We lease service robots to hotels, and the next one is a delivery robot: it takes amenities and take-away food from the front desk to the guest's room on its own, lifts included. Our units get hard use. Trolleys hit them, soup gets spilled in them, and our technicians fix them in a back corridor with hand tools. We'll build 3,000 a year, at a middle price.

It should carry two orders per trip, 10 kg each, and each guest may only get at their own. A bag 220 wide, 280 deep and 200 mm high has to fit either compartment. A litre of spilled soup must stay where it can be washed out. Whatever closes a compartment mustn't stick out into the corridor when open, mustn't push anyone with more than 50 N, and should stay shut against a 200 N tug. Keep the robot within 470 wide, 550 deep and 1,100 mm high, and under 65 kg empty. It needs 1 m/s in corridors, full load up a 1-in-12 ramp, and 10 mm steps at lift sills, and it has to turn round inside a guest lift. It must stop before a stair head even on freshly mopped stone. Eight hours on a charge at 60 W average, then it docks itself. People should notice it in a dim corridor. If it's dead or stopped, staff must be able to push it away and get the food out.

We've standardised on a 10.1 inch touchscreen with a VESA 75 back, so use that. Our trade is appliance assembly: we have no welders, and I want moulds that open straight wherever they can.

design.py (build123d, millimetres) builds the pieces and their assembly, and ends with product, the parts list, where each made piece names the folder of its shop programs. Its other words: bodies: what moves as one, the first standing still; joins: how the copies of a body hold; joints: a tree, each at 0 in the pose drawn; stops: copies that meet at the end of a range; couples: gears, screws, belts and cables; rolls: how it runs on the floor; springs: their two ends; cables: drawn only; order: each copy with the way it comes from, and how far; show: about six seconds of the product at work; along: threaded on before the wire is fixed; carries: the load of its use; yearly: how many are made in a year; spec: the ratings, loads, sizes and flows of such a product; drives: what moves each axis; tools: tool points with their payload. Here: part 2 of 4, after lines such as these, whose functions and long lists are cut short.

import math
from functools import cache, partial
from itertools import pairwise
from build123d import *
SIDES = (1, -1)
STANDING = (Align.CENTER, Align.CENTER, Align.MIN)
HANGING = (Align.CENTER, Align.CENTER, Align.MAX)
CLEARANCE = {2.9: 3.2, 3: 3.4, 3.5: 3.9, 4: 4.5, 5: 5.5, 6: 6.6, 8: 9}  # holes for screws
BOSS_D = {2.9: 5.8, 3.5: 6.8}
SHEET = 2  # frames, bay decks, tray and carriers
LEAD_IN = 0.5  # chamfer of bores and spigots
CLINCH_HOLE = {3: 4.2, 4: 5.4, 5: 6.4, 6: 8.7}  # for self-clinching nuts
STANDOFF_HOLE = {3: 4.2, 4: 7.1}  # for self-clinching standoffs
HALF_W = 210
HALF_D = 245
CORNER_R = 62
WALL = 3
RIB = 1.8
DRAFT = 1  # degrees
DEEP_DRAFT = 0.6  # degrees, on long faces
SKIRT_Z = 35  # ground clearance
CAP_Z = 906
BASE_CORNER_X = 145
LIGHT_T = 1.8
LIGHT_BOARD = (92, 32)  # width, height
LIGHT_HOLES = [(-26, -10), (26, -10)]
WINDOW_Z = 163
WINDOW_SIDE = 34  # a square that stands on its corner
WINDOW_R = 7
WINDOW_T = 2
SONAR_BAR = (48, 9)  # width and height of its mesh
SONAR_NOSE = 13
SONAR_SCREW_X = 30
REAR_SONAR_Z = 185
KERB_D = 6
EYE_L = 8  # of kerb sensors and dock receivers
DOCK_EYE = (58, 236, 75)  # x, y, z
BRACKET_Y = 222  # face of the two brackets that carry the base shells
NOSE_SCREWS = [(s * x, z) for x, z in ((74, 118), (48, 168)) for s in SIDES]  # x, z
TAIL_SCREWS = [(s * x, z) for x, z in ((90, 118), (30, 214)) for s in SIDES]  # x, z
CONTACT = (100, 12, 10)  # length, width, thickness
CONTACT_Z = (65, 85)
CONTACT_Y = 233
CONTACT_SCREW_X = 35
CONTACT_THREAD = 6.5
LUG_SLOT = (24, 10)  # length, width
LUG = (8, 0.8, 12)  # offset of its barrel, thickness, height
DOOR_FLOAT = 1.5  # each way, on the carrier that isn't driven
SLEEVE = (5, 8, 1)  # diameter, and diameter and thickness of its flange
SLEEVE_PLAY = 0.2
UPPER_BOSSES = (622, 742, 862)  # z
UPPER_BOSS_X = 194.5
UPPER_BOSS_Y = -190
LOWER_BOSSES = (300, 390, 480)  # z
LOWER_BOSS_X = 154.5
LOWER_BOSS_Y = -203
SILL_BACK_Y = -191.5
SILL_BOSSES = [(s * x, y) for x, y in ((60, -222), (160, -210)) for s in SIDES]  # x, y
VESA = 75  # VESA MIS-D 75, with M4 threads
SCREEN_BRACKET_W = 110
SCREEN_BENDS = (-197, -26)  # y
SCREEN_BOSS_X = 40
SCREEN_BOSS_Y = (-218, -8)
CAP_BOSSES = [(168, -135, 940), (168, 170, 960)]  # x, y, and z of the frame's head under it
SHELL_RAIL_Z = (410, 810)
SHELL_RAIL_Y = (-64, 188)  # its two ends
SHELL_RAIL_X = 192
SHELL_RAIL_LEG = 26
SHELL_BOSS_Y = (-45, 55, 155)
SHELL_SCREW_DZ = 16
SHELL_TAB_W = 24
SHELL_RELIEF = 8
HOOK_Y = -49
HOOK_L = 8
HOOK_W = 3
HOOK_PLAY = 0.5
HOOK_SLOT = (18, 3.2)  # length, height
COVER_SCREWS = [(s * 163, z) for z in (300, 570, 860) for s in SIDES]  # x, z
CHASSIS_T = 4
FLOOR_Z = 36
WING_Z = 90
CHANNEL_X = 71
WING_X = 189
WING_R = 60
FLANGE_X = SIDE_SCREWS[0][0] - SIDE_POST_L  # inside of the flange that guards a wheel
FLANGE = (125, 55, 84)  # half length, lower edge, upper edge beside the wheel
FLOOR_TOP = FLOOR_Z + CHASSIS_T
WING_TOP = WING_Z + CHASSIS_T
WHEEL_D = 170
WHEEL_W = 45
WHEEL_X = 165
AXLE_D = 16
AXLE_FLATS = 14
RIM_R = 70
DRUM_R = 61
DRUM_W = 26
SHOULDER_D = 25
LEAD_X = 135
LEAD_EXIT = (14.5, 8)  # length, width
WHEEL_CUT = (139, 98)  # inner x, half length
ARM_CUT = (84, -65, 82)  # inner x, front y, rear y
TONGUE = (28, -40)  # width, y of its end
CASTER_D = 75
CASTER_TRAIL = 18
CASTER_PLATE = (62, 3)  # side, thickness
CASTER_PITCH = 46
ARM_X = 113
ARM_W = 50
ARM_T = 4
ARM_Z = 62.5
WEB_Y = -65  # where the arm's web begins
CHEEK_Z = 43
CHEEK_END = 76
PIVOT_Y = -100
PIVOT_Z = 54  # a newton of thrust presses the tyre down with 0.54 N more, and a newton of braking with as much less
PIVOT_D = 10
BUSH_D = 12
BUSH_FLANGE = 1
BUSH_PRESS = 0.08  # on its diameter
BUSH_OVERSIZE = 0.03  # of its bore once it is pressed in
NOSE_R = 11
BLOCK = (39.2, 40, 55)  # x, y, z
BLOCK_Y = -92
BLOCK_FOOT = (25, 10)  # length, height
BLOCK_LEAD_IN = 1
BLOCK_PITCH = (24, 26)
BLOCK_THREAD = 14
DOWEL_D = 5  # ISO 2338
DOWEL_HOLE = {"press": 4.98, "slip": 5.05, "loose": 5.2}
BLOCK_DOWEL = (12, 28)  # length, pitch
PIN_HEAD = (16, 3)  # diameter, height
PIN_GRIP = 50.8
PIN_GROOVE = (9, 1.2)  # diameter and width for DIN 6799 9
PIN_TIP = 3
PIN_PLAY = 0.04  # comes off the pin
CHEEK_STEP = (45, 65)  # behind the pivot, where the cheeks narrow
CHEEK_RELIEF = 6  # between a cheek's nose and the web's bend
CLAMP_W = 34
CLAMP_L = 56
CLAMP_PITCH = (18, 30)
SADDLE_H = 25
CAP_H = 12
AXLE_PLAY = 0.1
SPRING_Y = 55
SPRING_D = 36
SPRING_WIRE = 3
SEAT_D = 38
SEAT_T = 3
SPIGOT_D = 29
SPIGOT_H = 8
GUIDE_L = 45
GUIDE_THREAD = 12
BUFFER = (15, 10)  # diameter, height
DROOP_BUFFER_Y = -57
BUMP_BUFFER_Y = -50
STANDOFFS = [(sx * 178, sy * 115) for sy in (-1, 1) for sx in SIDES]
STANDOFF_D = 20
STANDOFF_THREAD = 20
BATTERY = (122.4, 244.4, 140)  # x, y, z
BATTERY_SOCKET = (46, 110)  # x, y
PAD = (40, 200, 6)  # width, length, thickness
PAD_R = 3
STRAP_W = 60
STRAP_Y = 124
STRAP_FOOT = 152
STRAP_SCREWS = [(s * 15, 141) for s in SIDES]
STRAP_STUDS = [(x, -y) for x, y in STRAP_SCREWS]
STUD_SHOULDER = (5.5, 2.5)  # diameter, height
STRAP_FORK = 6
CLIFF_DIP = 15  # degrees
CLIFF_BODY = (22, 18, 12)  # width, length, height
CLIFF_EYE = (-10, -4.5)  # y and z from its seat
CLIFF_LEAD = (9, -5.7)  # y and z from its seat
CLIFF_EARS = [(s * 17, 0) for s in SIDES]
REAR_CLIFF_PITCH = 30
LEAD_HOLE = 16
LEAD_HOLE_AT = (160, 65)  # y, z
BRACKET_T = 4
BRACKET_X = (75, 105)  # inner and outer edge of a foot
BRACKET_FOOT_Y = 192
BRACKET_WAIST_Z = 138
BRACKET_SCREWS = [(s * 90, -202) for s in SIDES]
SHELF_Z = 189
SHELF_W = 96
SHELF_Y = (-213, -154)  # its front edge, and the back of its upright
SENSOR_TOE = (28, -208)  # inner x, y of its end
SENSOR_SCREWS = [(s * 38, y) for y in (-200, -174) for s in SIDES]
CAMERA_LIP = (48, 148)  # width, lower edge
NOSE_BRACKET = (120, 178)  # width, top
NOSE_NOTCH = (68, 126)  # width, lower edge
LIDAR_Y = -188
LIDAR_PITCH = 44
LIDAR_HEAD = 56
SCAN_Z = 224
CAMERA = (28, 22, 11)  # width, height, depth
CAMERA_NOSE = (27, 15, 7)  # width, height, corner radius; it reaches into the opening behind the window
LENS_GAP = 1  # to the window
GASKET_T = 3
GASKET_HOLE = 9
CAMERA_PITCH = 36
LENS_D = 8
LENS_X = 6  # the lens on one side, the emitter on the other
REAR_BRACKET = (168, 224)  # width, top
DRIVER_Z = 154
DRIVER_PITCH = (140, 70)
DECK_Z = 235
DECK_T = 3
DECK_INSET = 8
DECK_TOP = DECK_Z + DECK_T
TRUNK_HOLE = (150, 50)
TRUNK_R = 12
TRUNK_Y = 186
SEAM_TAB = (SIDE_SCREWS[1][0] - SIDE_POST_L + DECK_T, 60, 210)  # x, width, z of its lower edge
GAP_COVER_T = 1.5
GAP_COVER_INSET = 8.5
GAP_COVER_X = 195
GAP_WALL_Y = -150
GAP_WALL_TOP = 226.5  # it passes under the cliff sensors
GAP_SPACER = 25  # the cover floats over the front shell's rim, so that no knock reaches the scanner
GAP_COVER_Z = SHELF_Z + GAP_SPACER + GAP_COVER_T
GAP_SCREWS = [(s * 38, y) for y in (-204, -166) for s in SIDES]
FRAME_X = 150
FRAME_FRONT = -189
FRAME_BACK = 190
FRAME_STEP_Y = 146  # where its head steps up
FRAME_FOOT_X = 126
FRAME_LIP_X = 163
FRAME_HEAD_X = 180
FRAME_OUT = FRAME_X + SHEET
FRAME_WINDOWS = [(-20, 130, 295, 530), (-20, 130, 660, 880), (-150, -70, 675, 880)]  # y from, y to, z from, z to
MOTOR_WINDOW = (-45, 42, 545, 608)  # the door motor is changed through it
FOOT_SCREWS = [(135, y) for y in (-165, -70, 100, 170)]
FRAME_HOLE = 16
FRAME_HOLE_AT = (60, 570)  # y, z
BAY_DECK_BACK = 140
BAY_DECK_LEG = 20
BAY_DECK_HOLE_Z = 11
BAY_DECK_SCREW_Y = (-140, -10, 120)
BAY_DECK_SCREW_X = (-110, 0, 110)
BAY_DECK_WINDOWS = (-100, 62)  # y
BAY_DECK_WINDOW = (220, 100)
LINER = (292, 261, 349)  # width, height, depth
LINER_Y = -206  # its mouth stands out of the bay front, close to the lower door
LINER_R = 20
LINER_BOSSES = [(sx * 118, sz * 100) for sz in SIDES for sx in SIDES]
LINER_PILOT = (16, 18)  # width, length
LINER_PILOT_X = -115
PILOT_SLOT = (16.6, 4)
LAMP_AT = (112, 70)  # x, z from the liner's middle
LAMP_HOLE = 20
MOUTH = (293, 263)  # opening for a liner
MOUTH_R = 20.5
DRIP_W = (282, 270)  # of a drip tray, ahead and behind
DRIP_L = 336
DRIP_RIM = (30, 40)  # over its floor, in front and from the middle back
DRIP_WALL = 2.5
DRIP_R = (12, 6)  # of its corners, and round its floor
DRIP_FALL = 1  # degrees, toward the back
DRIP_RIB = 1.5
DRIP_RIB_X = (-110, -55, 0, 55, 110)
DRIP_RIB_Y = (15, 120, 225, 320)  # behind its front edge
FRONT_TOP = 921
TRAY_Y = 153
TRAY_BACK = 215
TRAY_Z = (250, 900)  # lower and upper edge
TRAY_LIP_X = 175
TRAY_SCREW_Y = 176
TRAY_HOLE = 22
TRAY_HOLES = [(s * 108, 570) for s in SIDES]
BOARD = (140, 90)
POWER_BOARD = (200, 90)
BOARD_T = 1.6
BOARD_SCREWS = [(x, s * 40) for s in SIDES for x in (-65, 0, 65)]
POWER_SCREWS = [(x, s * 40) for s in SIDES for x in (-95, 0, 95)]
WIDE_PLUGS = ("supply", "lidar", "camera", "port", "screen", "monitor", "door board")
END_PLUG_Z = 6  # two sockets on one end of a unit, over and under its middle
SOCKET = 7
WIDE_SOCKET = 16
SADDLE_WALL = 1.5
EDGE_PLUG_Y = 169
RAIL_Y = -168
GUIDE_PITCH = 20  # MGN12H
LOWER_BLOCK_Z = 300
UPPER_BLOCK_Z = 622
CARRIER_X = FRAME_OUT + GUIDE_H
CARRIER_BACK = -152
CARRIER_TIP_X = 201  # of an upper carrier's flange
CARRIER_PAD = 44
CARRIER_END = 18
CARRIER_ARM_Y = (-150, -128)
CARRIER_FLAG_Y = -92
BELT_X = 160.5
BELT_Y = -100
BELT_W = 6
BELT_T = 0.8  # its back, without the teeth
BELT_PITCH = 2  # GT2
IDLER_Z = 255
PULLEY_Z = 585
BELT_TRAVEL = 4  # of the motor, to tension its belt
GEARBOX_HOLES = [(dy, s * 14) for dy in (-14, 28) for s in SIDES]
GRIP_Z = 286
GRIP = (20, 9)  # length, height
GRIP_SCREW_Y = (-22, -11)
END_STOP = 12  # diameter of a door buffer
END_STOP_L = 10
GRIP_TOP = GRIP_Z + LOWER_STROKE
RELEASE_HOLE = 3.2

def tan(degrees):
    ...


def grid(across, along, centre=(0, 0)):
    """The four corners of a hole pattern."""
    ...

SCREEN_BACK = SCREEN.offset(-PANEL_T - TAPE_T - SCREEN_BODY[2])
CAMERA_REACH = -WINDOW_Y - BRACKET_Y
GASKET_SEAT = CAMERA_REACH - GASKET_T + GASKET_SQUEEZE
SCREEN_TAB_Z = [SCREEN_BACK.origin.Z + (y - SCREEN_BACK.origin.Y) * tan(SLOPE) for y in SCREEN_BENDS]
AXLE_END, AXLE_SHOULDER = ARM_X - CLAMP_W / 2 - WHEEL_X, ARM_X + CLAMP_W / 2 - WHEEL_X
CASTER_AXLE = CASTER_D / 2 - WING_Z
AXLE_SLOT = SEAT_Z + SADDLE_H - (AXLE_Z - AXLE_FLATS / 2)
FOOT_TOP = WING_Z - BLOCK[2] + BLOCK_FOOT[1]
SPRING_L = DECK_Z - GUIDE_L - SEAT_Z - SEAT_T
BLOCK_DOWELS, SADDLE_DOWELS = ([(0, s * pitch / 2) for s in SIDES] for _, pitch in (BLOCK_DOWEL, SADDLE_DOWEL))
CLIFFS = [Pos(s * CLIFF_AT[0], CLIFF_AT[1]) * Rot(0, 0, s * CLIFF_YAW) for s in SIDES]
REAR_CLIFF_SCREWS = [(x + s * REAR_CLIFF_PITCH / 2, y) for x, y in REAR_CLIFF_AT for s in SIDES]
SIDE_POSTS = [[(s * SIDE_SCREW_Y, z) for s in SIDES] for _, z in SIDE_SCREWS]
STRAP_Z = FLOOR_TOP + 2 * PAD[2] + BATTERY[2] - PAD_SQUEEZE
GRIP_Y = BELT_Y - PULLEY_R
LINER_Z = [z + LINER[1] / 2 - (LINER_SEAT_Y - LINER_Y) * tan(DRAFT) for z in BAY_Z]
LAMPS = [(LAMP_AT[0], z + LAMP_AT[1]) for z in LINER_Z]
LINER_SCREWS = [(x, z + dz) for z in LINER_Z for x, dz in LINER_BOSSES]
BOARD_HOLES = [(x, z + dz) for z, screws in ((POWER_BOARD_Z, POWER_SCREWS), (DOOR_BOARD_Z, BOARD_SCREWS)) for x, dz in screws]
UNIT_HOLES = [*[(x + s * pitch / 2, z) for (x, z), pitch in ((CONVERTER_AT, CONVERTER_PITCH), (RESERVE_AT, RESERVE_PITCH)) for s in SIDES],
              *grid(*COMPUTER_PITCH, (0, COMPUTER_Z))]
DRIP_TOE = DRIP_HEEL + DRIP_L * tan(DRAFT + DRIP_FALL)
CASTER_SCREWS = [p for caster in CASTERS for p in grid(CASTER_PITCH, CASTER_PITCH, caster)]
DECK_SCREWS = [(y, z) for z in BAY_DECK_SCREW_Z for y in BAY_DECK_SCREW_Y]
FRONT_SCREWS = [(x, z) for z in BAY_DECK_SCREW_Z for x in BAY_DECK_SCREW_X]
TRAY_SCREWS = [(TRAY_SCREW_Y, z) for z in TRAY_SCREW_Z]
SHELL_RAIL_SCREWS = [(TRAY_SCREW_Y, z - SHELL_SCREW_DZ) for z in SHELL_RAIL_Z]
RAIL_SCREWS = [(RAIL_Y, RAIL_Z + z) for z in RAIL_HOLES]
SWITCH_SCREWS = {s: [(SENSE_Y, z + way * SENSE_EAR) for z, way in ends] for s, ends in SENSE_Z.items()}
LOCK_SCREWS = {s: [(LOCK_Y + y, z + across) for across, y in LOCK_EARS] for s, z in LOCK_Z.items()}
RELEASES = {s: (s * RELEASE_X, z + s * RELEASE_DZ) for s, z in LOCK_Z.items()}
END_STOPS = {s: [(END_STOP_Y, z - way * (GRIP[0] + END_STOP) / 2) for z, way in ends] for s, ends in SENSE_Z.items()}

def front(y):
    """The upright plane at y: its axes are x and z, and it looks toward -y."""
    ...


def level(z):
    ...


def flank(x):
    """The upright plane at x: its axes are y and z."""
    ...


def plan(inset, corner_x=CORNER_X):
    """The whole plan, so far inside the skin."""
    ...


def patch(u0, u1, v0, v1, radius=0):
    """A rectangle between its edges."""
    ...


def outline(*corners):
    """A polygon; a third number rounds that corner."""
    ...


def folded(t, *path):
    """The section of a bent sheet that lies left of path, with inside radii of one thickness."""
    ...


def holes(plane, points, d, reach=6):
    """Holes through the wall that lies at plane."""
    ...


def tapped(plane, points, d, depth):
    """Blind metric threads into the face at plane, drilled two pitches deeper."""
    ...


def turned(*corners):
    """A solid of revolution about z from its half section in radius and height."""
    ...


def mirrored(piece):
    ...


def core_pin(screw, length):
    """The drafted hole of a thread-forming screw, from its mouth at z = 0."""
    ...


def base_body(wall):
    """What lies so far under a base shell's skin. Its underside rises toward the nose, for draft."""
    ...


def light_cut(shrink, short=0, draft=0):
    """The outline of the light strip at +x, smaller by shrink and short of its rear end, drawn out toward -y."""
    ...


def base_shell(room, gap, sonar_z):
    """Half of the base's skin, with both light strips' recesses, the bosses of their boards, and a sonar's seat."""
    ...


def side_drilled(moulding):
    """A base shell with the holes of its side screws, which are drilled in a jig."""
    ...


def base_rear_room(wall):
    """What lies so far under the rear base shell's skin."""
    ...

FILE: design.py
def base_rear_moulding():
    with BuildPart() as part:
        add(base_shell(base_rear_room, False, REAR_SONAR_Z))
        holes(front(-CONTACT_Y), [(s * DOCK_EYE[0], DOCK_EYE[2]) for s in SIDES], KERB_D + 0.2)
        holes(front(-BRACKET_Y), TAIL_SCREWS, CLEARANCE[4])
        holes(front(-CONTACT_Y), [(s * CONTACT_SCREW_X, z) for z in CONTACT_Z for s in SIDES], CLEARANCE[4])
        with BuildSketch(front(-CONTACT_Y)):  # the leads' lugs bear on the contacts, not on plastic
            with Locations(*[(0, z) for z in CONTACT_Z]):
                SlotOverall(*LUG_SLOT)
        extrude(amount=WALL + 1, both=True, mode=Mode.SUBTRACT)
    return part.part


def make_base_rear():  # drawn facing -y
    return side_drilled(base_rear_moulding())


def make_diffuser_a():
    """The opal strip of the front left and the rear right corner."""
    with BuildPart() as part:
        add(light_cut(0.1, 0.8, DEEP_DRAFT))
        add(base_body(WALL / 2 - LIGHT_T), mode=Mode.INTERSECT)
        add(base_body(WALL / 2), mode=Mode.SUBTRACT)
    return part.part


def make_diffuser_b():
    return mirrored(make_diffuser_a())


def make_sensor_window():
    with BuildPart() as part:
        with BuildSketch():
            RectangleRounded(WINDOW_SIDE, WINDOW_SIDE, WINDOW_R)
        extrude(amount=WINDOW_T)
    return part.part


def make_camera_gasket():
    """Black foam, squeezed between camera and window. Its web keeps what the window mirrors of the emitter's light out of the lens."""
    with BuildPart() as part:
        with BuildSketch():
            RectangleRounded(*CAMERA_NOSE)
            with GridLocations(2 * LENS_X, 0, 2, 1):
                Circle(GASKET_HOLE / 2, mode=Mode.SUBTRACT)
        extrude(amount=GASKET_T)
    return part.part


def liner_room(wall):
    """What lies so far under a bay liner's skin. Its mouth is at y = 0."""
    mouth = Plane((0, 0, 0), x_dir=(1, 0, 0), z_dir=(0, 1, 0))
    with BuildPart() as part:
        with BuildSketch(mouth):
            RectangleRounded(LINER[0] - 2 * wall, LINER[1] - 2 * wall, LINER_R - wall)
        extrude(amount=LINER[2] - wall, taper=DRAFT)
        fillet(part.faces().sort_by(Axis.Y)[-1].edges(), 10 - wall)
    return part.part


def make_bay_liner():
    """A tub without a seam. The bay front guides its mouth, and a pointed blade leads its back into the electronics tray."""
    (width, length), rise = LINER_PILOT, TRAY_Y - LINER_Y - LINER[2]
    with BuildPart() as part:
        add(liner_room(0))
        add(liner_room(WALL), mode=Mode.SUBTRACT)
        with Locations(*[front(TRAY_Y - LINER_Y).location * Pos(p) for p in LINER_BOSSES]):
            Cone(BOSS_D[3.5] / 2, BOSS_D[3.5] / 2 + 0.2, rise + 1, align=STANDING)
            add(core_pin(3.5, rise + 0.6), mode=Mode.SUBTRACT)
        for depth, draft_w, w in ((-1, 0.2, width), (rise + SHEET, 0, width), (length, -0.1, width / 4)):
            with BuildSketch(front(LINER[2] + depth)):
                with Locations((LINER_PILOT_X, 0)):
                    Rectangle(w + 2 * draft_w, RIB - 2 * depth * tan(DEEP_DRAFT))
        loft(ruled=True)
        holes(front(LINER[2]), [LAMP_AT], LAMP_HOLE + 0.2)
    return part.part


def drip_room(wall):
    """What lies so far under a drip tray's skin. Its front edge is at y = 0, the underside of its floor at z = 0."""
    (ahead, behind), (corner, floor), top = [w / 2 - wall for w in DRIP_W], [r - wall for r in DRIP_R], DRIP_WALL + DRIP_RIM[1]
    rim = outline((-ahead, wall, corner), (ahead, wall, corner), (behind, DRIP_L - wall, corner), (-behind, DRIP_L - wall, corner))
    with BuildPart() as part:
        extrude(-(level(top) * rim).face(), amount=top - wall, taper=3 * DRAFT)
        fillet(part.faces().sort_by(Axis.Z)[0].edges(), floor)
    return part.part


def make_drip_tray():
    """It holds a litre on a ramp too, and lifts out to be washed. Its ribs stand on the liner's draft, and tip its floor toward the back."""
    half, (first, *_, last) = DRIP_RIB / 2, DRIP_RIB_Y
    strips = [patch(x - half, x + half, first - half, last + half) for x in DRIP_RIB_X]
    strips += [patch(DRIP_RIB_X[0] - 10, DRIP_RIB_X[-1] + 10, y - half, y + half) for y in DRIP_RIB_Y]
    with BuildPart() as part:
        for strip in strips:
            extrude(-strip.face(), amount=DRIP_TOE, taper=DEEP_DRAFT)
        split(bisect_by=Plane((0, 0, -DRIP_TOE), z_dir=(0, -tan(DRAFT + DRIP_FALL), 1)))
        add(drip_room(0))
        add(drip_room(DRIP_WALL), mode=Mode.SUBTRACT)
        split(bisect_by=Plane((0, 0, DRIP_WALL + DRIP_RIM[0]), z_dir=(0, -2 * (DRIP_RIM[1] - DRIP_RIM[0]) / DRIP_L, 1)), keep=Keep.BOTTOM)
    return part.part


# ---------------------------------------------------------------- chassis and running gear


def make_chassis():
    """A hat section: the battery lies in its channel, casters and swing arms hang under its wings, and a flange passes outside each wheel."""
    (wheel_x, wheel_y), (arm_x, arm_front, arm_back), (flange_y, flange_z, window_z) = WHEEL_CUT, ARM_CUT, FLANGE
    half = [(CHANNEL_X, FLOOR_Z), (CHANNEL_X, WING_Z), (FLANGE_X, WING_Z), (FLANGE_X, flange_z)]
    with BuildPart() as part:
        extrude(Plane.XZ * folded(CHASSIS_T, *[(-x, z) for x, z in reversed(half)], *half), amount=BRACKET_Y, both=True)
        with BuildSketch():
            RectangleRounded(2 * WING_X, 2 * BRACKET_Y, WING_R)
            Rectangle(2 * HALF_W, 2 * flange_y)
        extrude(amount=WING_TOP + 1, mode=Mode.INTERSECT)
        fillet(part.edges().filter_by(Axis.X).filter_by_position(Axis.Z, flange_z - 0.1, flange_z + 0.1), 10)
        with BuildSketch(level(window_z)):
            inner, outer = ARM_X - TONGUE[0] / 2, ARM_X + TONGUE[0] / 2
            tongue = [(inner, arm_front, 5), (inner, TONGUE[1], 5), (outer, TONGUE[1], 5), (outer, arm_front, 5)]  # for the bump buffer
            bay = outline((HALF_W, -wheel_y), (HALF_W, wheel_y), (wheel_x, wheel_y, 4), (wheel_x, arm_back, 4), (arm_x, arm_back, 6),
                          (arm_x, arm_front, 6), *tongue, (wheel_x, arm_front, 5), (wheel_x, -wheel_y, 6))
            add(bay)
            mirror(bay, Plane.YZ)
        extrude(amount=WING_TOP - window_z, mode=Mode.SUBTRACT)
        wing, floor = level(WING_Z), level(FLOOR_Z)
        holes(wing, CASTER_SCREWS, CLINCH_HOLE[6])
        holes(wing, [(s * ARM_X, BUMP_BUFFER_Y) for s in SIDES], 4)
        holes(wing, [p for s in SIDES for p in grid(*BLOCK_PITCH, (s * ARM_X, BLOCK_Y))], CLEARANCE[6])
        holes(wing, [(s * ARM_X, BLOCK_Y + y) for s in SIDES for _, y in BLOCK_DOWELS], DOWEL_HOLE["slip"])
        holes(wing, STANDOFFS, CLEARANCE[8])
        holes(wing, [(x, s * y) for x, y in BRACKET_SCREWS for s in SIDES], CLEARANCE[4])
        holes(wing, REAR_CLIFF_SCREWS, 3)
        holes(floor, STRAP_STUDS, 4)
        holes(floor, STRAP_SCREWS + SENSOR_SCREWS, CLEARANCE[4])
        holes(Plane.YZ, [LEAD_HOLE_AT], LEAD_HOLE, CHANNEL_X + 1)
        holes(Plane.YZ, SIDE_POSTS[0], STANDOFF_HOLE[4], HALF_W)
    return part.part


def make_swing_arm():
    """A channel whose cheeks reach ahead to its pivot; its web swings between two buffers."""
    x, web, cheek, end, axle = ARM_W / 2 - ARM_T, ARM_Z - PIVOT_Z, CHEEK_Z - PIVOT_Z, CHEEK_END - PIVOT_Y, -PIVOT_Y
    start, top, keel, neck = WEB_Y - PIVOT_Y, web + 2 * ARM_T, SKIRT_Z - PIVOT_Z, web - ARM_T - 1.5
    with BuildPart() as part:
        extrude(front(end) * folded(ARM_T, (-x, keel), (-x, web), (x, web), (x, keel)), amount=end - start)
        for s in SIDES:
            extrude(front(start) * patch(s * x, s * ARM_W / 2, keel, NOSE_R), amount=start + NOSE_R)
        side = outline((-NOSE_R, NOSE_R, 10), (-NOSE_R, keel, 10), (CHEEK_STEP[0], keel, 10), (CHEEK_STEP[1], cheek, 10), (end, cheek, 4),
                       (end, top), (start, top), (start, neck, 1), (start - CHEEK_RELIEF, neck, 6), (NOSE_R, NOSE_R, 10))
        extrude(Plane.YZ * side, amount=ARM_W, both=True, mode=Mode.INTERSECT)
        holes(Plane.YZ, [(0, 0)], BUSH_D, ARM_W)
        holes(level(web), grid(*CLAMP_PITCH, (0, axle)), CLINCH_HOLE[6], ARM_T)
        holes(level(web), [(0, axle + y) for _, y in SADDLE_DOWELS], DOWEL_HOLE["slip"])
        holes(level(web), [(0, SPRING_Y - PIVOT_Y)], CLEARANCE[6])
    return part.part


def block_section():
    """The pivot block's extruded section, which hangs from z = 0."""
    (_, length, height), (reach, foot) = BLOCK, BLOCK_FOOT
    y = length / 2
    return outline((-y, 0, 1), (-y, -height, 4), (y + reach, -height, 1), (y + reach, foot - height, 1), (y, foot - height, 4), (y, 0, 1))


def make_pivot_block():
    """Two dowels aim it under the wing. Its foot carries the droop buffer, and leads the arm's cheeks on."""
    x, y, toe = BLOCK[0] / 2, BLOCK[1] / 2, BLOCK[1] / 2 + BLOCK_FOOT[0]
    with BuildPart() as part:
        extrude(Plane.YZ * block_section(), amount=x, both=True)
        lead_in = [(x, toe - BLOCK_LEAD_IN), (x - BLOCK_LEAD_IN, toe), (BLOCK_LEAD_IN - x, toe), (-x, toe - BLOCK_LEAD_IN)]
        extrude(outline((-x, -y), (x, -y), *lead_in), amount=-BLOCK[2], mode=Mode.INTERSECT)
        holes(Plane.YZ, [(PIVOT_Y - BLOCK_Y, PIVOT_Z - WING_Z)], PIVOT_D, BLOCK[0])
        chamfer(part.edges().filter_by(GeomType.CIRCLE).filter_by(lambda edge: edge.is_closed), LEAD_IN)
        tapped(Plane.XY, grid(*BLOCK_PITCH), 6, BLOCK_THREAD)
        r, depth = DOWEL_HOLE["press"] / 2, BLOCK_DOWEL[0] - CHASSIS_T + 2
        with Locations(*BLOCK_DOWELS):
            add(turned((0, 0), (r + LEAD_IN, 0), (r, -LEAD_IN), (r, -depth), (0, -depth - r / tan(59))), mode=Mode.SUBTRACT)
        holes(level(FOOT_TOP - WING_Z), [(0, DROOP_BUFFER_Y - BLOCK_Y)], 4, BLOCK_FOOT[1])
    return part.part


def pin_profile():
    """Radius and length of the pivot pin, from under its head; the groove takes a DIN 6799 clip."""
    r, (head_d, head), (groove_d, groove) = (PIVOT_D - PIN_PLAY) / 2, PIN_HEAD, PIN_GROOVE
    tip = PIN_GRIP + groove + PIN_TIP
    return [(0, -head), (head_d / 2 - 0.5, -head), (head_d / 2, 0.5 - head), (head_d / 2, 0), (r, 0), (r, PIN_GRIP), (groove_d / 2, PIN_GRIP),
            (groove_d / 2, PIN_GRIP + groove), (r, PIN_GRIP + groove), (r, tip - 0.8), (r - 0.8, tip), (0, tip)]


def make_pivot_pin():
    with BuildPart() as part:
        add(turned(*pin_profile()))
    return part.part


def make_axle_saddle():
    """Two dowels aim it on the arm. Its slot is shallower than the axle's flats, so that the cap squeezes them."""
    with BuildPart() as part:
        Box(CLAMP_W, CLAMP_L, SADDLE_H, align=HANGING)
        Box(CLAMP_W, AXLE_D + AXLE_PLAY, AXLE_SLOT, align=HANGING, mode=Mode.SUBTRACT)
        chamfer(part.edges().filter_by(Axis.X).group_by(Axis.Z)[-1].sort_by(Axis.Y)[1:3], LEAD_IN)
        holes(Plane.XY, grid(*CLAMP_PITCH), CLEARANCE[6], SADDLE_H)
        holes(Plane.XY, SADDLE_DOWELS, DOWEL_HOLE["press"], SADDLE_H)
    return part.part


def make_axle_cap():
    with BuildPart() as part:
        Box(CLAMP_W, CLAMP_L, CAP_H, align=STANDING)
        holes(Plane.XY, grid(*CLAMP_PITCH), CLEARANCE[6], CAP_H)
        holes(Plane.XY, SADDLE_DOWELS, DOWEL_HOLE["loose"], CAP_H)
    return part.part


def make_spring_seat():
    top = SEAT_T + SPIGOT_H
    with BuildPart() as part:
        add(turned((0, 0), (SEAT_D / 2, 0), (SEAT_D / 2, SEAT_T), (SPIGOT_D / 2, SEAT_T), (SPIGOT_D / 2, top - LEAD_IN),
                   (SPIGOT_D / 2 - LEAD_IN, top), (0, top)))
        holes(Plane.XY, [(0, 0)], 6, top)
    return part.part


def make_spring_guide():
    """The spring's upper seat, on a post that keeps the spring too short to buckle."""
    top = GUIDE_L + SPIGOT_H
    with BuildPart() as part:
        add(turned((0, 0), (SEAT_D / 2, 0), (SEAT_D / 2, GUIDE_L), (SPIGOT_D / 2, GUIDE_L), (SPIGOT_D / 2, top - LEAD_IN),
                   (SPIGOT_D / 2 - LEAD_IN, top), (0, top)))
        tapped(-Plane.XY, [(0, 0)], 6, GUIDE_THREAD)
    return part.part


def make_spring():
    """The room that the coil takes with its arm level."""
    with BuildPart() as part:
        Cylinder(SPRING_D / 2, SPRING_L, align=STANDING)
        Cylinder(SPRING_D / 2 - SPRING_WIRE, SPRING_L, align=STANDING, mode=Mode.SUBTRACT)
    return part.part


def make_standoff():
    with BuildPart() as part:
        Cylinder(STANDOFF_D / 2, DECK_Z - WING_TOP, align=STANDING)
        chamfer(part.edges().filter_by(GeomType.CIRCLE), LEAD_IN)
        for face in (-Plane.XY, level(DECK_Z - WING_TOP)):
            tapped(face, [(0, 0)], 8, STANDOFF_THREAD)
    return part.part


def make_battery_strap():
    """Its forked front foot slides under two studs, so that it comes out behind with the battery."""
    with BuildPart() as part:
        hat = folded(SHEET, (-STRAP_FOOT, FLOOR_TOP), (-STRAP_Y, FLOOR_TOP), (-STRAP_Y, STRAP_Z), (STRAP_Y, STRAP_Z), (STRAP_Y, FLOOR_TOP),
                     (STRAP_FOOT, FLOOR_TOP))
        extrude(Plane.YZ * hat, amount=STRAP_W / 2, both=True)
        holes(level(FLOOR_TOP), STRAP_SCREWS, CLINCH_HOLE[4])
        with BuildSketch(level(FLOOR_TOP)):
            with Locations(*[(x, -STRAP_FOOT) for x, _ in STRAP_STUDS]):
                SlotCenterToCenter(2 * (STRAP_FOOT + STRAP_STUDS[0][1] + 1), STRAP_FORK, rotation=90)
        extrude(amount=SHEET, mode=Mode.SUBTRACT)
    return part.part


def make_battery_pad():
    with BuildPart() as part:
        with BuildSketch():
            RectangleRounded(*PAD[:2], PAD_R)
        extrude(amount=PAD[2])
    return part.part


def bracket(width, top):
    """An upright on two feet that bridges the chassis' channel, narrower above its waist. It is drawn facing -y."""
    (inner, outer), neck = BRACKET_X, width / 2
    with BuildPart() as part:
        side = folded(BRACKET_T, (-BRACKET_Y, top), (-BRACKET_Y, WING_TOP), (-BRACKET_FOOT_Y, WING_TOP))
        extrude(Plane.YZ * side, amount=outer, both=True)
        half = [(inner, WING_TOP + 3 * BRACKET_T, 2), (inner, WING_TOP - 1), (outer, WING_TOP - 1), (outer, BRACKET_WAIST_Z - 8, 4),
                (neck, BRACKET_WAIST_Z + 6, 4), (neck, top + 1)]
        face = outline(*half, *[(-c[0], *c[1:]) for c in reversed(half)])
        extrude(Plane.XZ * face, amount=HALF_D, mode=Mode.INTERSECT)
        holes(level(WING_TOP), BRACKET_SCREWS, 4)
    return part.part


def make_nose_bracket():
    """It carries the front shell alone, and passes round the camera."""
    (width, low), top = NOSE_NOTCH, NOSE_BRACKET[1]
    with BuildPart() as part:
        add(bracket(*NOSE_BRACKET))
        extrude(front(-BRACKET_Y) * patch(-width / 2, width / 2, low, top + 10, 6), amount=BRACKET_T, both=True, mode=Mode.SUBTRACT)
        holes(front(-BRACKET_Y), NOSE_SCREWS, CLEARANCE[3.5])
    return part.part


def make_sensor_bracket():
    """It stands on two toes in the chassis' channel and carries lidar and camera, clear of the front shell and its bracket."""
    (edge, back), (toe_x, toe_y), (lip_w, lip_z) = SHELF_Y, SENSOR_TOE, CAMERA_LIP
    with BuildPart() as part:
        side = folded(BRACKET_T, (toe_y, FLOOR_TOP), (back, FLOOR_TOP), (back, SHELF_Z), (-BRACKET_Y, SHELF_Z), (-BRACKET_Y, lip_z))
        extrude(Plane.YZ * side, amount=SHELF_W / 2, both=True)
        with BuildSketch(level(lip_z)):
            add([patch(s * lip_w / 2, s * SHELF_W, -HALF_D, edge, 0.5) for s in SIDES])
        extrude(amount=SHELF_Z - lip_z, mode=Mode.SUBTRACT)
        extrude(front(back) * patch(-toe_x, toe_x, 0, FLOOR_TOP + 4 * BRACKET_T, 4), amount=back - toe_y, mode=Mode.SUBTRACT)
        holes(level(FLOOR_TOP), SENSOR_SCREWS, 4)
        holes(front(-BRACKET_Y), [(s * CAMERA_PITCH / 2, WINDOW_Z) for s in SIDES], 3)
        holes(level(SHELF_Z), grid(LIDAR_PITCH, LIDAR_PITCH, (0, LIDAR_Y)), CLEARANCE[3])
        holes(level(SHELF_Z), GAP_SCREWS, 3)
    return part.part


def make_rear_bracket():
    with BuildPart() as part:
        add(bracket(*REAR_BRACKET))
        holes(front(-BRACKET_Y), TAIL_SCREWS + grid(*DRIVER_PITCH, (0, DRIVER_Z)), 4)
    return part.part


def make_charge_contact():
    with BuildPart() as part:
        Box(*CONTACT, align=STANDING)
        tapped(-Plane.XY, [(s * CONTACT_SCREW_X, 0) for s in (1, 0, -1)], 4, CONTACT_THREAD)
    return part.part


# ---------------------------------------------------------------- tower frame


def make_base_deck():
    """The tower's floor. A tab on each side holds the base shells at their seam, and the cliff sensors look down through two notches."""
    x, width, low = SEAM_TAB
    root = x - 3 * DECK_T
    with BuildPart() as part:
        with BuildSketch(level(DECK_Z)):
            add(plan(DECK_INSET, BASE_CORNER_X))
            with Locations((0, TRUNK_Y)):
                RectangleRounded(*TRUNK_HOLE, TRUNK_R, mode=Mode.SUBTRACT)
            add([patch(s * root, s * HALF_W, -width / 2 - 4, width / 2 + 4, 1.5) for s in SIDES], mode=Mode.SUBTRACT)
            with Locations(*CLIFFS):
                add(patch(-CLIFF_BODY[0] / 2 - 1, CLIFF_BODY[0] / 2 + 1, -CORNER_R, CLIFF_LEAD[0] + 2, 1.5), mode=Mode.SUBTRACT)
        extrude(amount=DECK_T)
        tab = extrude(Plane.XZ * folded(DECK_T, (root, DECK_Z), (x - DECK_T, DECK_Z), (x - DECK_T, low)), amount=width / 2, both=True)
        mirror(tab, Plane.YZ)
        holes(level(DECK_Z), STANDOFFS, CLEARANCE[8])
        holes(level(DECK_Z), [(s * ARM_X, SPRING_Y) for s in SIDES], CLEARANCE[6])
        holes(level(DECK_Z), [(s * x, y) for x, y in FOOT_SCREWS for s in SIDES], CLEARANCE[4])
        holes(level(DECK_Z), SILL_BOSSES, CLEARANCE[3.5])
        holes(level(DECK_Z), [(cliff * Pos(p)).position for cliff in CLIFFS for p in CLIFF_EARS], 3)
        holes(Plane.YZ, SIDE_POSTS[1], STANDOFF_HOLE[4], HALF_W)
    return part.part

def make_gap_cover():
    """The floor and back wall of the scanner's gap."""
    t = GAP_COVER_T
    with BuildPart() as part:
        step = folded(t, (-HALF_D, GAP_COVER_Z - t), (GAP_WALL_Y, GAP_COVER_Z - t), (GAP_WALL_Y, GAP_WALL_TOP))
        extrude(Plane.YZ * step, amount=GAP_COVER_X, both=True)
        extrude(plan(GAP_COVER_INSET, BASE_CORNER_X), amount=DECK_TOP, mode=Mode.INTERSECT)
        holes(level(GAP_COVER_Z), [(0, LIDAR_Y)], LIDAR_HEAD + 3)
        holes(level(GAP_COVER_Z), GAP_SCREWS, CLEARANCE[3])
    return part.part


def side_frame(s):
    """The frame of side s, drawn on the left. The two differ in the stroke of the door that they drive."""
    start, wall, neck = FRAME_FRONT + 2 * SHEET, flank(FRAME_X), (FRAME_OUT, CAP_BOSSES[0][2] - 4 * SHEET)
    with BuildPart() as part:
        extrude(front(FRAME_BACK) * folded(SHEET, (FRAME_FOOT_X, DECK_TOP), (FRAME_OUT, DECK_TOP), neck), amount=FRAME_BACK - start)
        for (x, y, z), (ahead, behind) in zip(CAP_BOSSES, ((start, FRAME_STEP_Y - 2 * SHEET), (FRAME_STEP_Y, FRAME_BACK))):
            extrude(front(behind) * folded(SHEET, neck, (FRAME_OUT, z - SHEET), (FRAME_HEAD_X, z - SHEET)), amount=behind - ahead)
            holes(level(z), [(x, y)], CLEARANCE[3.5])
        lip = folded(SHEET, (FRAME_LIP_X, FRAME_FRONT + SHEET), (FRAME_OUT, FRAME_FRONT + SHEET), (FRAME_OUT, start + 5))
        extrude(level(TRAY_Z[0]) * lip, amount=FRONT_TOP - TRAY_Z[0])
        with BuildSketch(wall):
            add([patch(*window, 12) for window in (*FRAME_WINDOWS, MOTOR_WINDOW)])
            with Locations(*[(HOOK_Y - HOOK_PLAY + HOOK_SLOT[0] / 2, z) for z in SHELL_RAIL_Z]):
                RectangleRounded(*HOOK_SLOT, 0.5)
            with Locations((BELT_Y, PULLEY_Z)):  # the door motor slides to tension its belt
                SlotCenterToCenter(BELT_TRAVEL, 10, rotation=90)
                with Locations(*GEARBOX_HOLES):
                    SlotCenterToCenter(BELT_TRAVEL, CLEARANCE[3], rotation=90)
        extrude(amount=SHEET, mode=Mode.SUBTRACT)
        holes(wall, RAIL_SCREWS + SWITCH_SCREWS[s] + LOCK_SCREWS[s], CLINCH_HOLE[3])
        holes(wall, END_STOPS[s], STANDOFF_HOLE[4])
        holes(wall, DECK_SCREWS + TRAY_SCREWS + SHELL_RAIL_SCREWS, CLEARANCE[4])
        holes(wall, [(BELT_Y, IDLER_Z)], CLEARANCE[5])
        holes(wall, [FRAME_HOLE_AT], FRAME_HOLE)
        holes(level(DECK_TOP), FOOT_SCREWS, CLINCH_HOLE[4])
    return part.part


def make_left_frame():
    return side_frame(1)


def make_right_frame():
    return mirrored(side_frame(-1))


def make_bay_deck():
    """A shelf whose face is at z = 0. Turned over, it is the upper bay's ceiling."""
    x, start, z = FRAME_X - SHEET, FRAME_FRONT + 2 * SHEET, -BAY_DECK_HOLE_Z
    with BuildPart() as part:
        channel = folded(SHEET, (-x, -BAY_DECK_LEG), (-x, -SHEET), (x, -SHEET), (x, -BAY_DECK_LEG))
        extrude(front(BAY_DECK_BACK) * channel, amount=BAY_DECK_BACK - start)
        lip = folded(SHEET, (FRAME_FRONT + SHEET, -BAY_DECK_LEG), (FRAME_FRONT + SHEET, -SHEET), (start + 5, -SHEET))
        extrude(Plane.YZ * lip, amount=x - 3 * SHEET, both=True)
        with BuildSketch():
            with Locations(*[(0, y) for y in BAY_DECK_WINDOWS]):
                RectangleRounded(*BAY_DECK_WINDOW, 15)
        extrude(amount=-SHEET, mode=Mode.SUBTRACT)
        holes(Plane.YZ, [(y, z) for y in BAY_DECK_SCREW_Y], CLINCH_HOLE[4], HALF_W)
        holes(Plane.YZ, [(BELT_Y, z)], CLINCH_HOLE[5], HALF_W)
        holes(front(FRAME_FRONT), [(x, z) for x in BAY_DECK_SCREW_X], CLINCH_HOLE[4])
    return part.part


def make_bay_front():
    """The surround of both bays; the liners' mouths pass through it."""
    with BuildPart() as part:
        with BuildSketch(front(FRAME_FRONT)):
            add(patch(-FRAME_LIP_X, FRAME_LIP_X, DECK_TOP, FRONT_TOP, 3))
            with Locations(*[(0, z) for z in LINER_Z]):
                RectangleRounded(*MOUTH, MOUTH_R, mode=Mode.SUBTRACT)
        extrude(amount=SHEET)
        holes(front(FRAME_FRONT), FRONT_SCREWS, CLEARANCE[4])
    return part.part


def make_electronics_tray():
    """It braces the frames, holds the liners in and carries the boards and the rear cover."""
    y, floor = TRAY_BACK - SHEET, front(TRAY_Y)
    with BuildPart() as part:
        hat = folded(SHEET, (-TRAY_LIP_X, y), (-FRAME_X, y), (-FRAME_X, TRAY_Y), (FRAME_X, TRAY_Y), (FRAME_X, y), (TRAY_LIP_X, y))
        extrude(level(TRAY_Z[0]) * hat, amount=TRAY_Z[1] - TRAY_Z[0])
        holes(floor, LINER_SCREWS, CLEARANCE[3.5])
        holes(floor, BOARD_HOLES, STANDOFF_HOLE[3])
        holes(floor, UNIT_HOLES, CLINCH_HOLE[4])
        holes(floor, TRAY_HOLES + LAMPS, TRAY_HOLE)
        holes(front(y), COVER_SCREWS, CLINCH_HOLE[4])
        holes(front(y), list(RELEASES.values()), RELEASE_HOLE)
        holes(Plane.YZ, TRAY_SCREWS, CLINCH_HOLE[4], FRAME_X + 1)
        holes(Plane.YZ, SHELL_RAIL_SCREWS, CLEARANCE[4], FRAME_X + 1)
        with BuildSketch(floor):
            with Locations(*[(LINER_PILOT_X, z) for z in LINER_Z]):
                RectangleRounded(*PILOT_SLOT, 0.5)
        extrude(amount=-SHEET, mode=Mode.SUBTRACT)
    return part.part


@cache
def make_left_shell_rail():
    """An angle between a side frame, at x = 0, and its shell. It hooks into the frame ahead, and is screwed from the tray behind."""
    reach, (start, end), throat = SHELL_RAIL_X - FRAME_OUT, SHELL_RAIL_Y, -SHEET - HOOK_PLAY
    back, tip, heel, shoulder = throat - HOOK_W, HOOK_Y - HOOK_L, HOOK_Y + HOOK_L, HOOK_Y + HOOK_SLOT[0] + 5
    leg = [(reach, -SHEET / 2), (reach, SHELL_RAIL_LEG)]
    with BuildPart() as part:
        extrude(front(end) * folded(SHEET, (back, -SHEET / 2), *leg), amount=end - start)
        hook = [(0, heel, 0.5), (back, heel, 1), (back, tip), (throat - 1, tip), (throat, tip + 3), (throat, HOOK_Y, 0.5), (0, HOOK_Y, 0.5)]
        web = outline((0, start, 2), (reach + 1, start), (reach + 1, end), (SHELL_RELIEF, end), (SHELL_RELIEF, shoulder, 2), (0, shoulder, 2), *hook)
        extrude(web, amount=SHELL_RAIL_LEG, both=True, mode=Mode.INTERSECT)
        extrude(front(end) * folded(SHEET, (SHEET, -SHELL_RAIL_LEG), (SHEET, -SHEET / 2), (SHELL_RELIEF, -SHEET / 2)), amount=SHELL_TAB_W)
        holes(Plane.YZ, [(TRAY_SCREW_Y, -SHELL_SCREW_DZ)], CLINCH_HOLE[4])
        holes(flank(reach), [(y, SHELL_SCREW_DZ) for y in SHELL_BOSS_Y], CLEARANCE[3.5])
    return part.part


def make_right_shell_rail():
    return mirrored(make_left_shell_rail())


def make_screen_bracket():
    (front_z, rear_z), (front_y, rear_y) = SCREEN_TAB_Z, SCREEN_BOSS_Y
    with BuildPart() as part:
        side = folded(SHEET, (rear_y + 10, rear_z), (SCREEN_BENDS[1], rear_z), (SCREEN_BENDS[0], front_z), (front_y - 8, front_z))
        extrude(Plane.YZ * side, amount=SCREEN_BRACKET_W / 2, both=True)
        holes(SCREEN_BACK, grid(VESA, VESA), CLEARANCE[4])
        for y, z in zip(SCREEN_BOSS_Y, SCREEN_TAB_Z):
            holes(level(z), [(s * SCREEN_BOSS_X, y) for s in SIDES], CLEARANCE[2.9])
    return part.part


# ---------------------------------------------------------------- door carriers


def carrier(section, side, block_z, grip_z, boss_y, boss_points):
    """An angle between a guide block and its door; with grip_z it has a tail for the belt grip, and without, slots in which the door floats."""
    web = flank(CARRIER_X)
    with BuildPart() as part:
        extrude(section, amount=CAP_Z)
        extrude(Plane.YZ * side, amount=HALF_W, mode=Mode.INTERSECT)
        holes(web, grid(GUIDE_PITCH, GUIDE_PITCH, (RAIL_Y, block_z)), CLEARANCE[3])
        if grip_z:
            holes(front(boss_y), boss_points, CLEARANCE[3.5])
            holes(web, [(GRIP_Y + y, grip_z) for y in GRIP_SCREW_Y], CLEARANCE[2.9])
        else:
            with BuildSketch(front(boss_y)):
                with Locations(*boss_points):
                    SlotCenterToCenter(2 * DOOR_FLOAT, SLEEVE[0] + SLEEVE_PLAY)
            extrude(amount=-SHEET, mode=Mode.SUBTRACT)
    return part.part


def upper_carrier(driven):
    low, high, top, grip = UPPER_BLOCK_Z - CARRIER_PAD / 2, UPPER_BLOCK_Z + CARRIER_PAD / 2, UPPER_BOSSES[-1] + CARRIER_END, GRIP_TOP
    (arm0, arm1), (tail0, tail1) = CARRIER_ARM_Y, (grip - GRIP[0] / 2, grip + GRIP[0] / 2)
    tail = [(arm0, low, 2), (arm0, tail0, 2), (CARRIER_FLAG_Y, tail0, 2), (CARRIER_FLAG_Y, tail1, 2), (arm1, tail1, 4), (arm1, high, 8)]
    back = tail if driven else [(CARRIER_BACK, low, 2), (CARRIER_BACK, high, 2)]
    side = outline((-HALF_D, low), *back, (RAIL_Y, high, 4), (RAIL_Y, top, 4), (-HALF_D, top))
    x, y = CARRIER_X + SHEET, UPPER_BOSS_Y + SHEET
    section = folded(SHEET, (CARRIER_TIP_X, y), (x, y), (x, 0))
    return carrier(section, side, UPPER_BLOCK_Z, driven and grip, UPPER_BOSS_Y, [(UPPER_BOSS_X, z) for z in UPPER_BOSSES])


def lower_carrier(driven):
    low, high, top, spine = GRIP_Z - GRIP[0] / 2, LOWER_BLOCK_Z + CARRIER_PAD / 2, LOWER_BOSSES[-1] + CARRIER_END, SILL_BACK_Y
    tail = [(CARRIER_FLAG_Y, low, 2), (CARRIER_FLAG_Y, low + GRIP[0], 2), (CARRIER_BACK, low + GRIP[0], 4)]
    side = outline((-HALF_D, low), *(tail if driven else [(CARRIER_BACK, low, 2)]), (CARRIER_BACK, high, 2), (spine, high, 2), (spine, top),
                   (-HALF_D, top))
    y = LOWER_BOSS_Y + SHEET
    section = folded(SHEET, (CARRIER_X, 0), (CARRIER_X, y), (LINER[0] / 2 + 2, y))
    return carrier(section, side, LOWER_BLOCK_Z, driven and GRIP_Z, LOWER_BOSS_Y, [(LOWER_BOSS_X, z) for z in LOWER_BOSSES])


def make_upper_carrier():
    return upper_carrier(False)


def make_upper_drive_carrier():
    return mirrored(upper_carrier(True))


def make_lower_carrier():
    return mirrored(lower_carrier(False))


def make_lower_drive_carrier():
    return lower_carrier(True)


def make_belt_grip():
    """It stands on its carrier at z = 0; a GT2 belt's toothed face lies at x = 0, between its jaws."""
    (length, height), floor, wall, tooth = GRIP, CARRIER_X - BELT_X - BELT_W / 2, 2, 0.75
    start = GRIP_SCREW_Y[0] - 7
    with BuildPart() as part:
        extrude(patch(start, tooth + wall + 0.5, -length / 2, length / 2, 1), amount=height, taper=DEEP_DRAFT)
        room = patch(start + wall, -BELT_T - wall - 0.5, wall - length / 2, length / 2 - wall, 1.5)
        extrude(-(level(height) * room).face(), amount=height - wall, taper=DEEP_DRAFT, mode=Mode.SUBTRACT)
        fillet(part.faces().filter_by(Plane.XY).sort_by(Axis.Z)[1].edges(), wall / 2)
        with Locations(*[(x, 0) for x in GRIP_SCREW_Y]):
            Cone(BOSS_D[2.9] / 2 + height * tan(DRAFT), BOSS_D[2.9] / 2, height, align=STANDING)
            add(core_pin(2.9, height), mode=Mode.SUBTRACT)
        with BuildSketch(level(floor)):
            add(patch(-BELT_T, tooth, -length, length))
            with Locations((tooth, 0)), GridLocations(0, BELT_PITCH, 1, 9):
                SlotOverall(2 * tooth, 1, mode=Mode.SUBTRACT)
        extrude(amount=height, mode=Mode.SUBTRACT)
    return part.part


# ---------------------------------------------------------------- circuit boards, bare


def bare_board(size, points):
    with BuildPart() as part:
        with BuildSketch():
            RectangleRounded(*size, 2)
        extrude(amount=BOARD_T)
        holes(Plane.XY, points, CLEARANCE[2.9])
    return part.part


def make_power_board():
    return bare_board(POWER_BOARD, POWER_SCREWS)


def make_door_board():
    return bare_board(BOARD, BOARD_SCREWS)


def make_light_board():
    return bare_board(LIGHT_BOARD, LIGHT_HOLES)


# ---------------------------------------------------------------- bought units, by their outsides


def block(u0, u1, v0, v1, z0, z1, radius=0, mode=Mode.ADD):
    extrude(level(z0) * patch(u0, u1, v0, v1, radius), amount=z1 - z0, mode=mode)


def disc(d, z0, z1, points=((0, 0),), mode=Mode.ADD):
    with Locations(*[(*p, z0) for p in points]):
        Cylinder(d / 2, z1 - z0, align=STANDING, mode=mode)


def make_hub_stator():
    with BuildPart() as part:
        disc(AXLE_D, AXLE_END, AXLE_SHOULDER)
        block(-AXLE_D, AXLE_D, -AXLE_FLATS / 2, AXLE_FLATS / 2, AXLE_END, AXLE_SHOULDER, mode=Mode.INTERSECT)
        disc(SHOULDER_D, AXLE_SHOULDER, 16)
        disc(2 * DRUM_R, -DRUM_W / 2, DRUM_W / 2)
        with BuildSketch(Plane.XZ):  # both leads leave the hollow axle here
            with Locations((0, LEAD_X - WHEEL_X)):
                SlotOverall(*LEAD_EXIT)
        extrude(amount=-SHOULDER_D, mode=Mode.SUBTRACT)
    return part.part


def make_hub_rotor():
    w, gap, bore = WHEEL_W / 2 - 1.5, DRUM_W / 2 + 0.5, SHOULDER_D / 2 + 0.05
    with BuildPart() as part:
        add(turned((bore, -w), (RIM_R, -w), (RIM_R, w), (60, w), (56, w - 3), (24, w - 3), (20, w), (0, w), (0, 16.05), (bore, 16.05),
                   (bore, gap), (DRUM_R + 0.5, gap), (DRUM_R + 0.5, -gap), (bore, -gap)))
        with Locations((0, 0, w)), PolarLocations(65, 6):
            Cylinder(2.5, 2, align=HANGING, mode=Mode.SUBTRACT)
    return part.part


def make_tyre():
    r, w = WHEEL_D / 2, WHEEL_W / 2
    grooves = [c for z in (-9, 9) for c in ((r, z - 1.5), (r - 2, z - 1), (r - 2, z + 1), (r, z + 1.5))]
    return turned((RIM_R, -w), (r, -w, 7), *grooves, (r, w, 7), (RIM_R, w))


def make_caster_plate():
    side, t = CASTER_PLATE
    with BuildPart() as part:
        block(-side / 2, side / 2, -side / 2, side / 2, -t, 0, 6)
        disc(44, -8, -t)
        holes(Plane.XY, grid(CASTER_PITCH, CASTER_PITCH), CLEARANCE[6])
    return part.part


def make_caster_fork():
    with BuildPart() as part:
        disc(46, -12, -8)
        leg = outline((-15, -12), (CASTER_TRAIL - 9, CASTER_AXLE - 8, 6), (CASTER_TRAIL + 9, CASTER_AXLE - 8, 6),
                      (CASTER_TRAIL + 9, CASTER_AXLE + 12), (15, -12))
        for x in (-15.5, 13):
            extrude(flank(x) * leg, amount=2.5)
        with Locations((0, CASTER_TRAIL, CASTER_AXLE)):
            Cylinder(4, 35, rotation=(0, 90, 0))
    return part.part


def make_caster_wheel():
    r = CASTER_D / 2
    return turned((4.05, -12.8), (9, -12.8), (10, -9), (27, -9), (28, -12), (r, -12, 5), (r, 12, 5), (28, 12), (27, 9), (10, 9), (9, 12.8),
                  (4.05, 12.8))


def make_bush():
    """As it is sold. Pressed into its H7 seat, its bore closes to E10."""
    bore, r = (PIVOT_D + BUSH_OVERSIZE + BUSH_PRESS) / 2, (BUSH_D + BUSH_PRESS) / 2
    return turned((bore, LEAD_IN - BUSH_FLANGE), (bore + LEAD_IN, -BUSH_FLANGE), (9, -BUSH_FLANGE), (9, 0), (r, 0), (r, ARM_T - 0.3),
                  (r - 0.3, ARM_T), (bore + LEAD_IN, ARM_T), (bore, ARM_T - LEAD_IN))


def dowel(length):
    r = DOWEL_D / 2
    return turned((0, 0), (r - LEAD_IN, 0), (r, LEAD_IN), (r, length - LEAD_IN), (r - LEAD_IN, length), (0, length))


def make_float_sleeve():
    """Its door screw draws it against the boss, and leaves the carrier free."""
    (d, flange, t), bore, grip = SLEEVE, 1.85, SHEET + SLEEVE_PLAY
    return turned((bore, 0), (d / 2, 0), (d / 2, grip), (flange / 2, grip), (flange / 2, grip + t), (bore, grip + t))


def make_pin_clip():
    with BuildPart() as part:
        disc(18.5, 0, 1.1)
        disc(PIN_GROOVE[0], 0, 1.1, mode=Mode.SUBTRACT)
        block(0, 10, -3.8, 3.8, 0, 1.1, mode=Mode.SUBTRACT)
    return part.part


def make_arm_buffer():
    """With an M4 x 10 stud."""
    d, height = BUFFER
    return turned((0, -10), (2, -10), (2, 0), (d / 2, 0), (d / 2, height), (0, height))


def make_door_buffer():
    """A rubber sleeve, stretched over its post."""
    bore = STANDOFF_HOLE[4] / 2 - 0.05
    return turned((bore, 0), (END_STOP / 2, 0), (END_STOP / 2, END_STOP_L), (bore, END_STOP_L))


def make_strap_stud():
    """DIN 923 M4."""
    d, height = STUD_SHOULDER
    with BuildPart() as part:
        add(turned((0, -6), (2, -6), (2, 0), (d / 2, 0), (d / 2, height), (4.25, height), (4.25, height + 2.4), (0, height + 2.4)))
        block(-5, 5, -0.5, 0.5, height + 1.2, height + 3, mode=Mode.SUBTRACT)
    return part.part


def make_gap_spacer():
    with BuildPart() as part:
        with BuildSketch():
            RegularPolygon(2.75, 6, major_radius=False)
        extrude(amount=GAP_SPACER)
        disc(3, -6, 0)
        disc(3, GAP_SPACER - 7, GAP_SPACER, mode=Mode.SUBTRACT)
    return part.part


def make_cable_lug():
    """A ring lug whose barrel is bent up."""
    offset, t, height = LUG
    with BuildPart() as part:
        disc(8, 0, t)
        block(-offset, 0, -2, 2, 0, t)
        disc(4.5, 0, height, [(-offset, 0)])
        disc(4.3, 0, t, mode=Mode.SUBTRACT)
    return part.part


def make_trunk_edging():
    (w, d), lip, web = TRUNK_HOLE, 0.8, 2
    with BuildPart() as part:
        block(-w / 2 - lip, w / 2 + lip, -d / 2 - lip, d / 2 + lip, -1.5, DECK_T + 1.5, TRUNK_R + lip)
        block(-w, w, -d, d, 0, DECK_T, mode=Mode.SUBTRACT)
        block(-w / 2, w / 2, -d / 2, d / 2, 0, DECK_T, TRUNK_R)
        block(web - w / 2, w / 2 - web, web - d / 2, d / 2 - web, -1.5, DECK_T + 1.5, TRUNK_R - web, Mode.SUBTRACT)
    return part.part


def grommet(hole, wall):
    r = hole / 2
    return turned((r - 2, -1.5), (r, -1.5), (r + 0.8, -0.4), (r + 0.8, 0), (r, 0), (r, wall), (r + 1.5, wall), (r + 1.5, wall + 1.5),
                  (r - 2, wall + 1.5))


def wire_saddle(size):
    """A loop with a gate, on a self-adhesive foot."""
    (w, h), t = size, SADDLE_WALL
    with BuildPart() as part:
        with BuildSketch(Plane.XZ):
            add(patch(-w / 2 - t, w / 2 + t, 0, h + 2 * t, 3))
            add(patch(-w / 2, w / 2, t, h + t, 3 - t), mode=Mode.SUBTRACT)
            add(patch(-0.4, 0.4, h, 2 * h), mode=Mode.SUBTRACT)
        extrude(amount=2.5, both=True)
        block(-w / 2, w / 2, -8, 8, 0, t, 2)
    return part.part


def make_battery():
    x, y, z = BATTERY
    with BuildPart() as part:
        block(-x / 2, x / 2, -y / 2, y / 2, 0, z, 5)
        for s in SIDES:  # power and data sockets
            block(s * BATTERY_SOCKET[0] - 8, s * BATTERY_SOCKET[0] + 8, BATTERY_SOCKET[1] - 25, BATTERY_SOCKET[1], z, z + 2 * SOCKET, 2)
    return part.part


def make_lidar():
    top, scan = GAP_COVER_Z - GAP_COVER_T - 3 - SHELF_Z, SCAN_Z - SHELF_Z
    with BuildPart() as part:
        block(-30, 30, -30, 30, 0, top, 8)
        add(turned((0, top), (LIDAR_HEAD / 2, top), (LIDAR_HEAD / 2, scan + 7, 2), (0, scan + 7)))
        disc(3, 0, 6, grid(LIDAR_PITCH, LIDAR_PITCH), Mode.SUBTRACT)
    return part.part


def make_camera():
    """Lens and emitter stand side by side. Looking 37 degrees up, it sees what hangs at the robot's full height from 1.1 m."""
    w, h, depth = CAMERA
    with BuildPart() as part:
        block(-CAMERA_PITCH / 2 - 4, CAMERA_PITCH / 2 + 4, -5, 5, 0, 2, 2)
        block(-w / 2, w / 2, -h / 2, h / 2, 0, depth, 3)
        with BuildSketch():
            RectangleRounded(*CAMERA_NOSE)
        extrude(amount=GASKET_SEAT)
        disc(LENS_D, 0, CAMERA_REACH - LENS_GAP, [(-LENS_X, 0)])
        block(LENS_X - 3, LENS_X + 3, -3, 3, 0, CAMERA_REACH - LENS_GAP, 0.5)
        holes(Plane.XY, [(s * CAMERA_PITCH / 2, 0) for s in SIDES], CLEARANCE[3])
    return part.part


def make_sonar():
    """Sender and receiver lie side by side behind one bar of mesh, flush with the shell."""
    with BuildPart() as part:
        block(-35, 35, -9, 9, -3, 0, 3)
        with BuildSketch():
            SlotOverall(*SONAR_BAR)
        extrude(amount=SONAR_NOSE)
        holes(Plane.XY, [(s * SONAR_SCREW_X, 0) for s in SIDES], CLEARANCE[2.9])
    return part.part


def make_eye():
    return turned((0, -EYE_L), (KERB_D / 2, -EYE_L), (KERB_D / 2, 0, 1), (0, 0))


def make_cliff_sensor():
    """It sits on its ears at z = 0, and looks down toward -y."""
    (w, length, h), (lead_y, lead_z), reach = CLIFF_BODY, CLIFF_LEAD, CLIFF_EARS[0][0] + 4
    with BuildPart() as part:
        with Locations(Pos(0, *CLIFF_EYE) * Rot(90 + CLIFF_DIP, 0, 0)):
            Box(w, h, length, align=HANGING)
            with GridLocations(w / 2, 0, 2, 1):
                Cylinder(4, 1, align=HANGING, mode=Mode.SUBTRACT)
        block(-reach, reach, -5, 5, 0, 2, 2)
        block(-4, 4, 0, lead_y, lead_z - 2, 0)
        holes(Plane.XY, CLIFF_EARS, CLEARANCE[3])
    return part.part


def make_rear_cliff_sensor():
    with BuildPart() as part:
        block(-19, 19, -7, 7, 0, 2, 3)
        block(-10, 10, -7, 7, 2, 14, 1)
        disc(10, 14, 16)
        holes(Plane.XY, [(s * REAR_CLIFF_PITCH / 2, 0) for s in SIDES], CLEARANCE[3])
    return part.part


def boxed_unit(size, points, fins, sockets):
    """A finned case on a 3 mm base with mounting holes, and keyed sockets, each by its plane and width."""
    (w, h, depth), ear, half = size, max(x for x, _ in points), SOCKET / 2
    with BuildPart() as part:
        block(-ear - 5, ear + 5, -h / 2, h / 2, 0, 3, 3)
        block(-w / 2, w / 2, -h / 2, h / 2, 3, depth, 2)
        if fins:
            with Locations((0, 0, depth)), GridLocations(8, 0, fins, 1):
                Box(4, h, 4, align=HANGING, mode=Mode.SUBTRACT)
        holes(Plane.XY, points, CLEARANCE[4])
        for plane, width in sockets:
            section = outline((-width / 2, -half), (width / 2, -half), (width / 2, half - 1.5), (width / 2 - 1.5, half), (-width / 2, half))
            extrude(plane * section, amount=half, both=True)
    return part.part


def edge_sockets(table, height, depth, across=1):
    """The sockets on the upper and lower edge of a case so high."""
    return [(front(edge * height / 2).shift_origin((across * x, edge * height / 2, depth)), WIDE_SOCKET if name in WIDE_PLUGS else SOCKET)
            for name, (x, edge) in table.items()]


def end_sockets(width):
    """An inlet and an outlet on one end of a case so wide."""
    return [(flank(width / 2).shift_origin((width / 2, s * END_PLUG_Z, EDGE_PLUG_Y - TRAY_Y - SHEET)), SOCKET + 3) for s in SIDES]
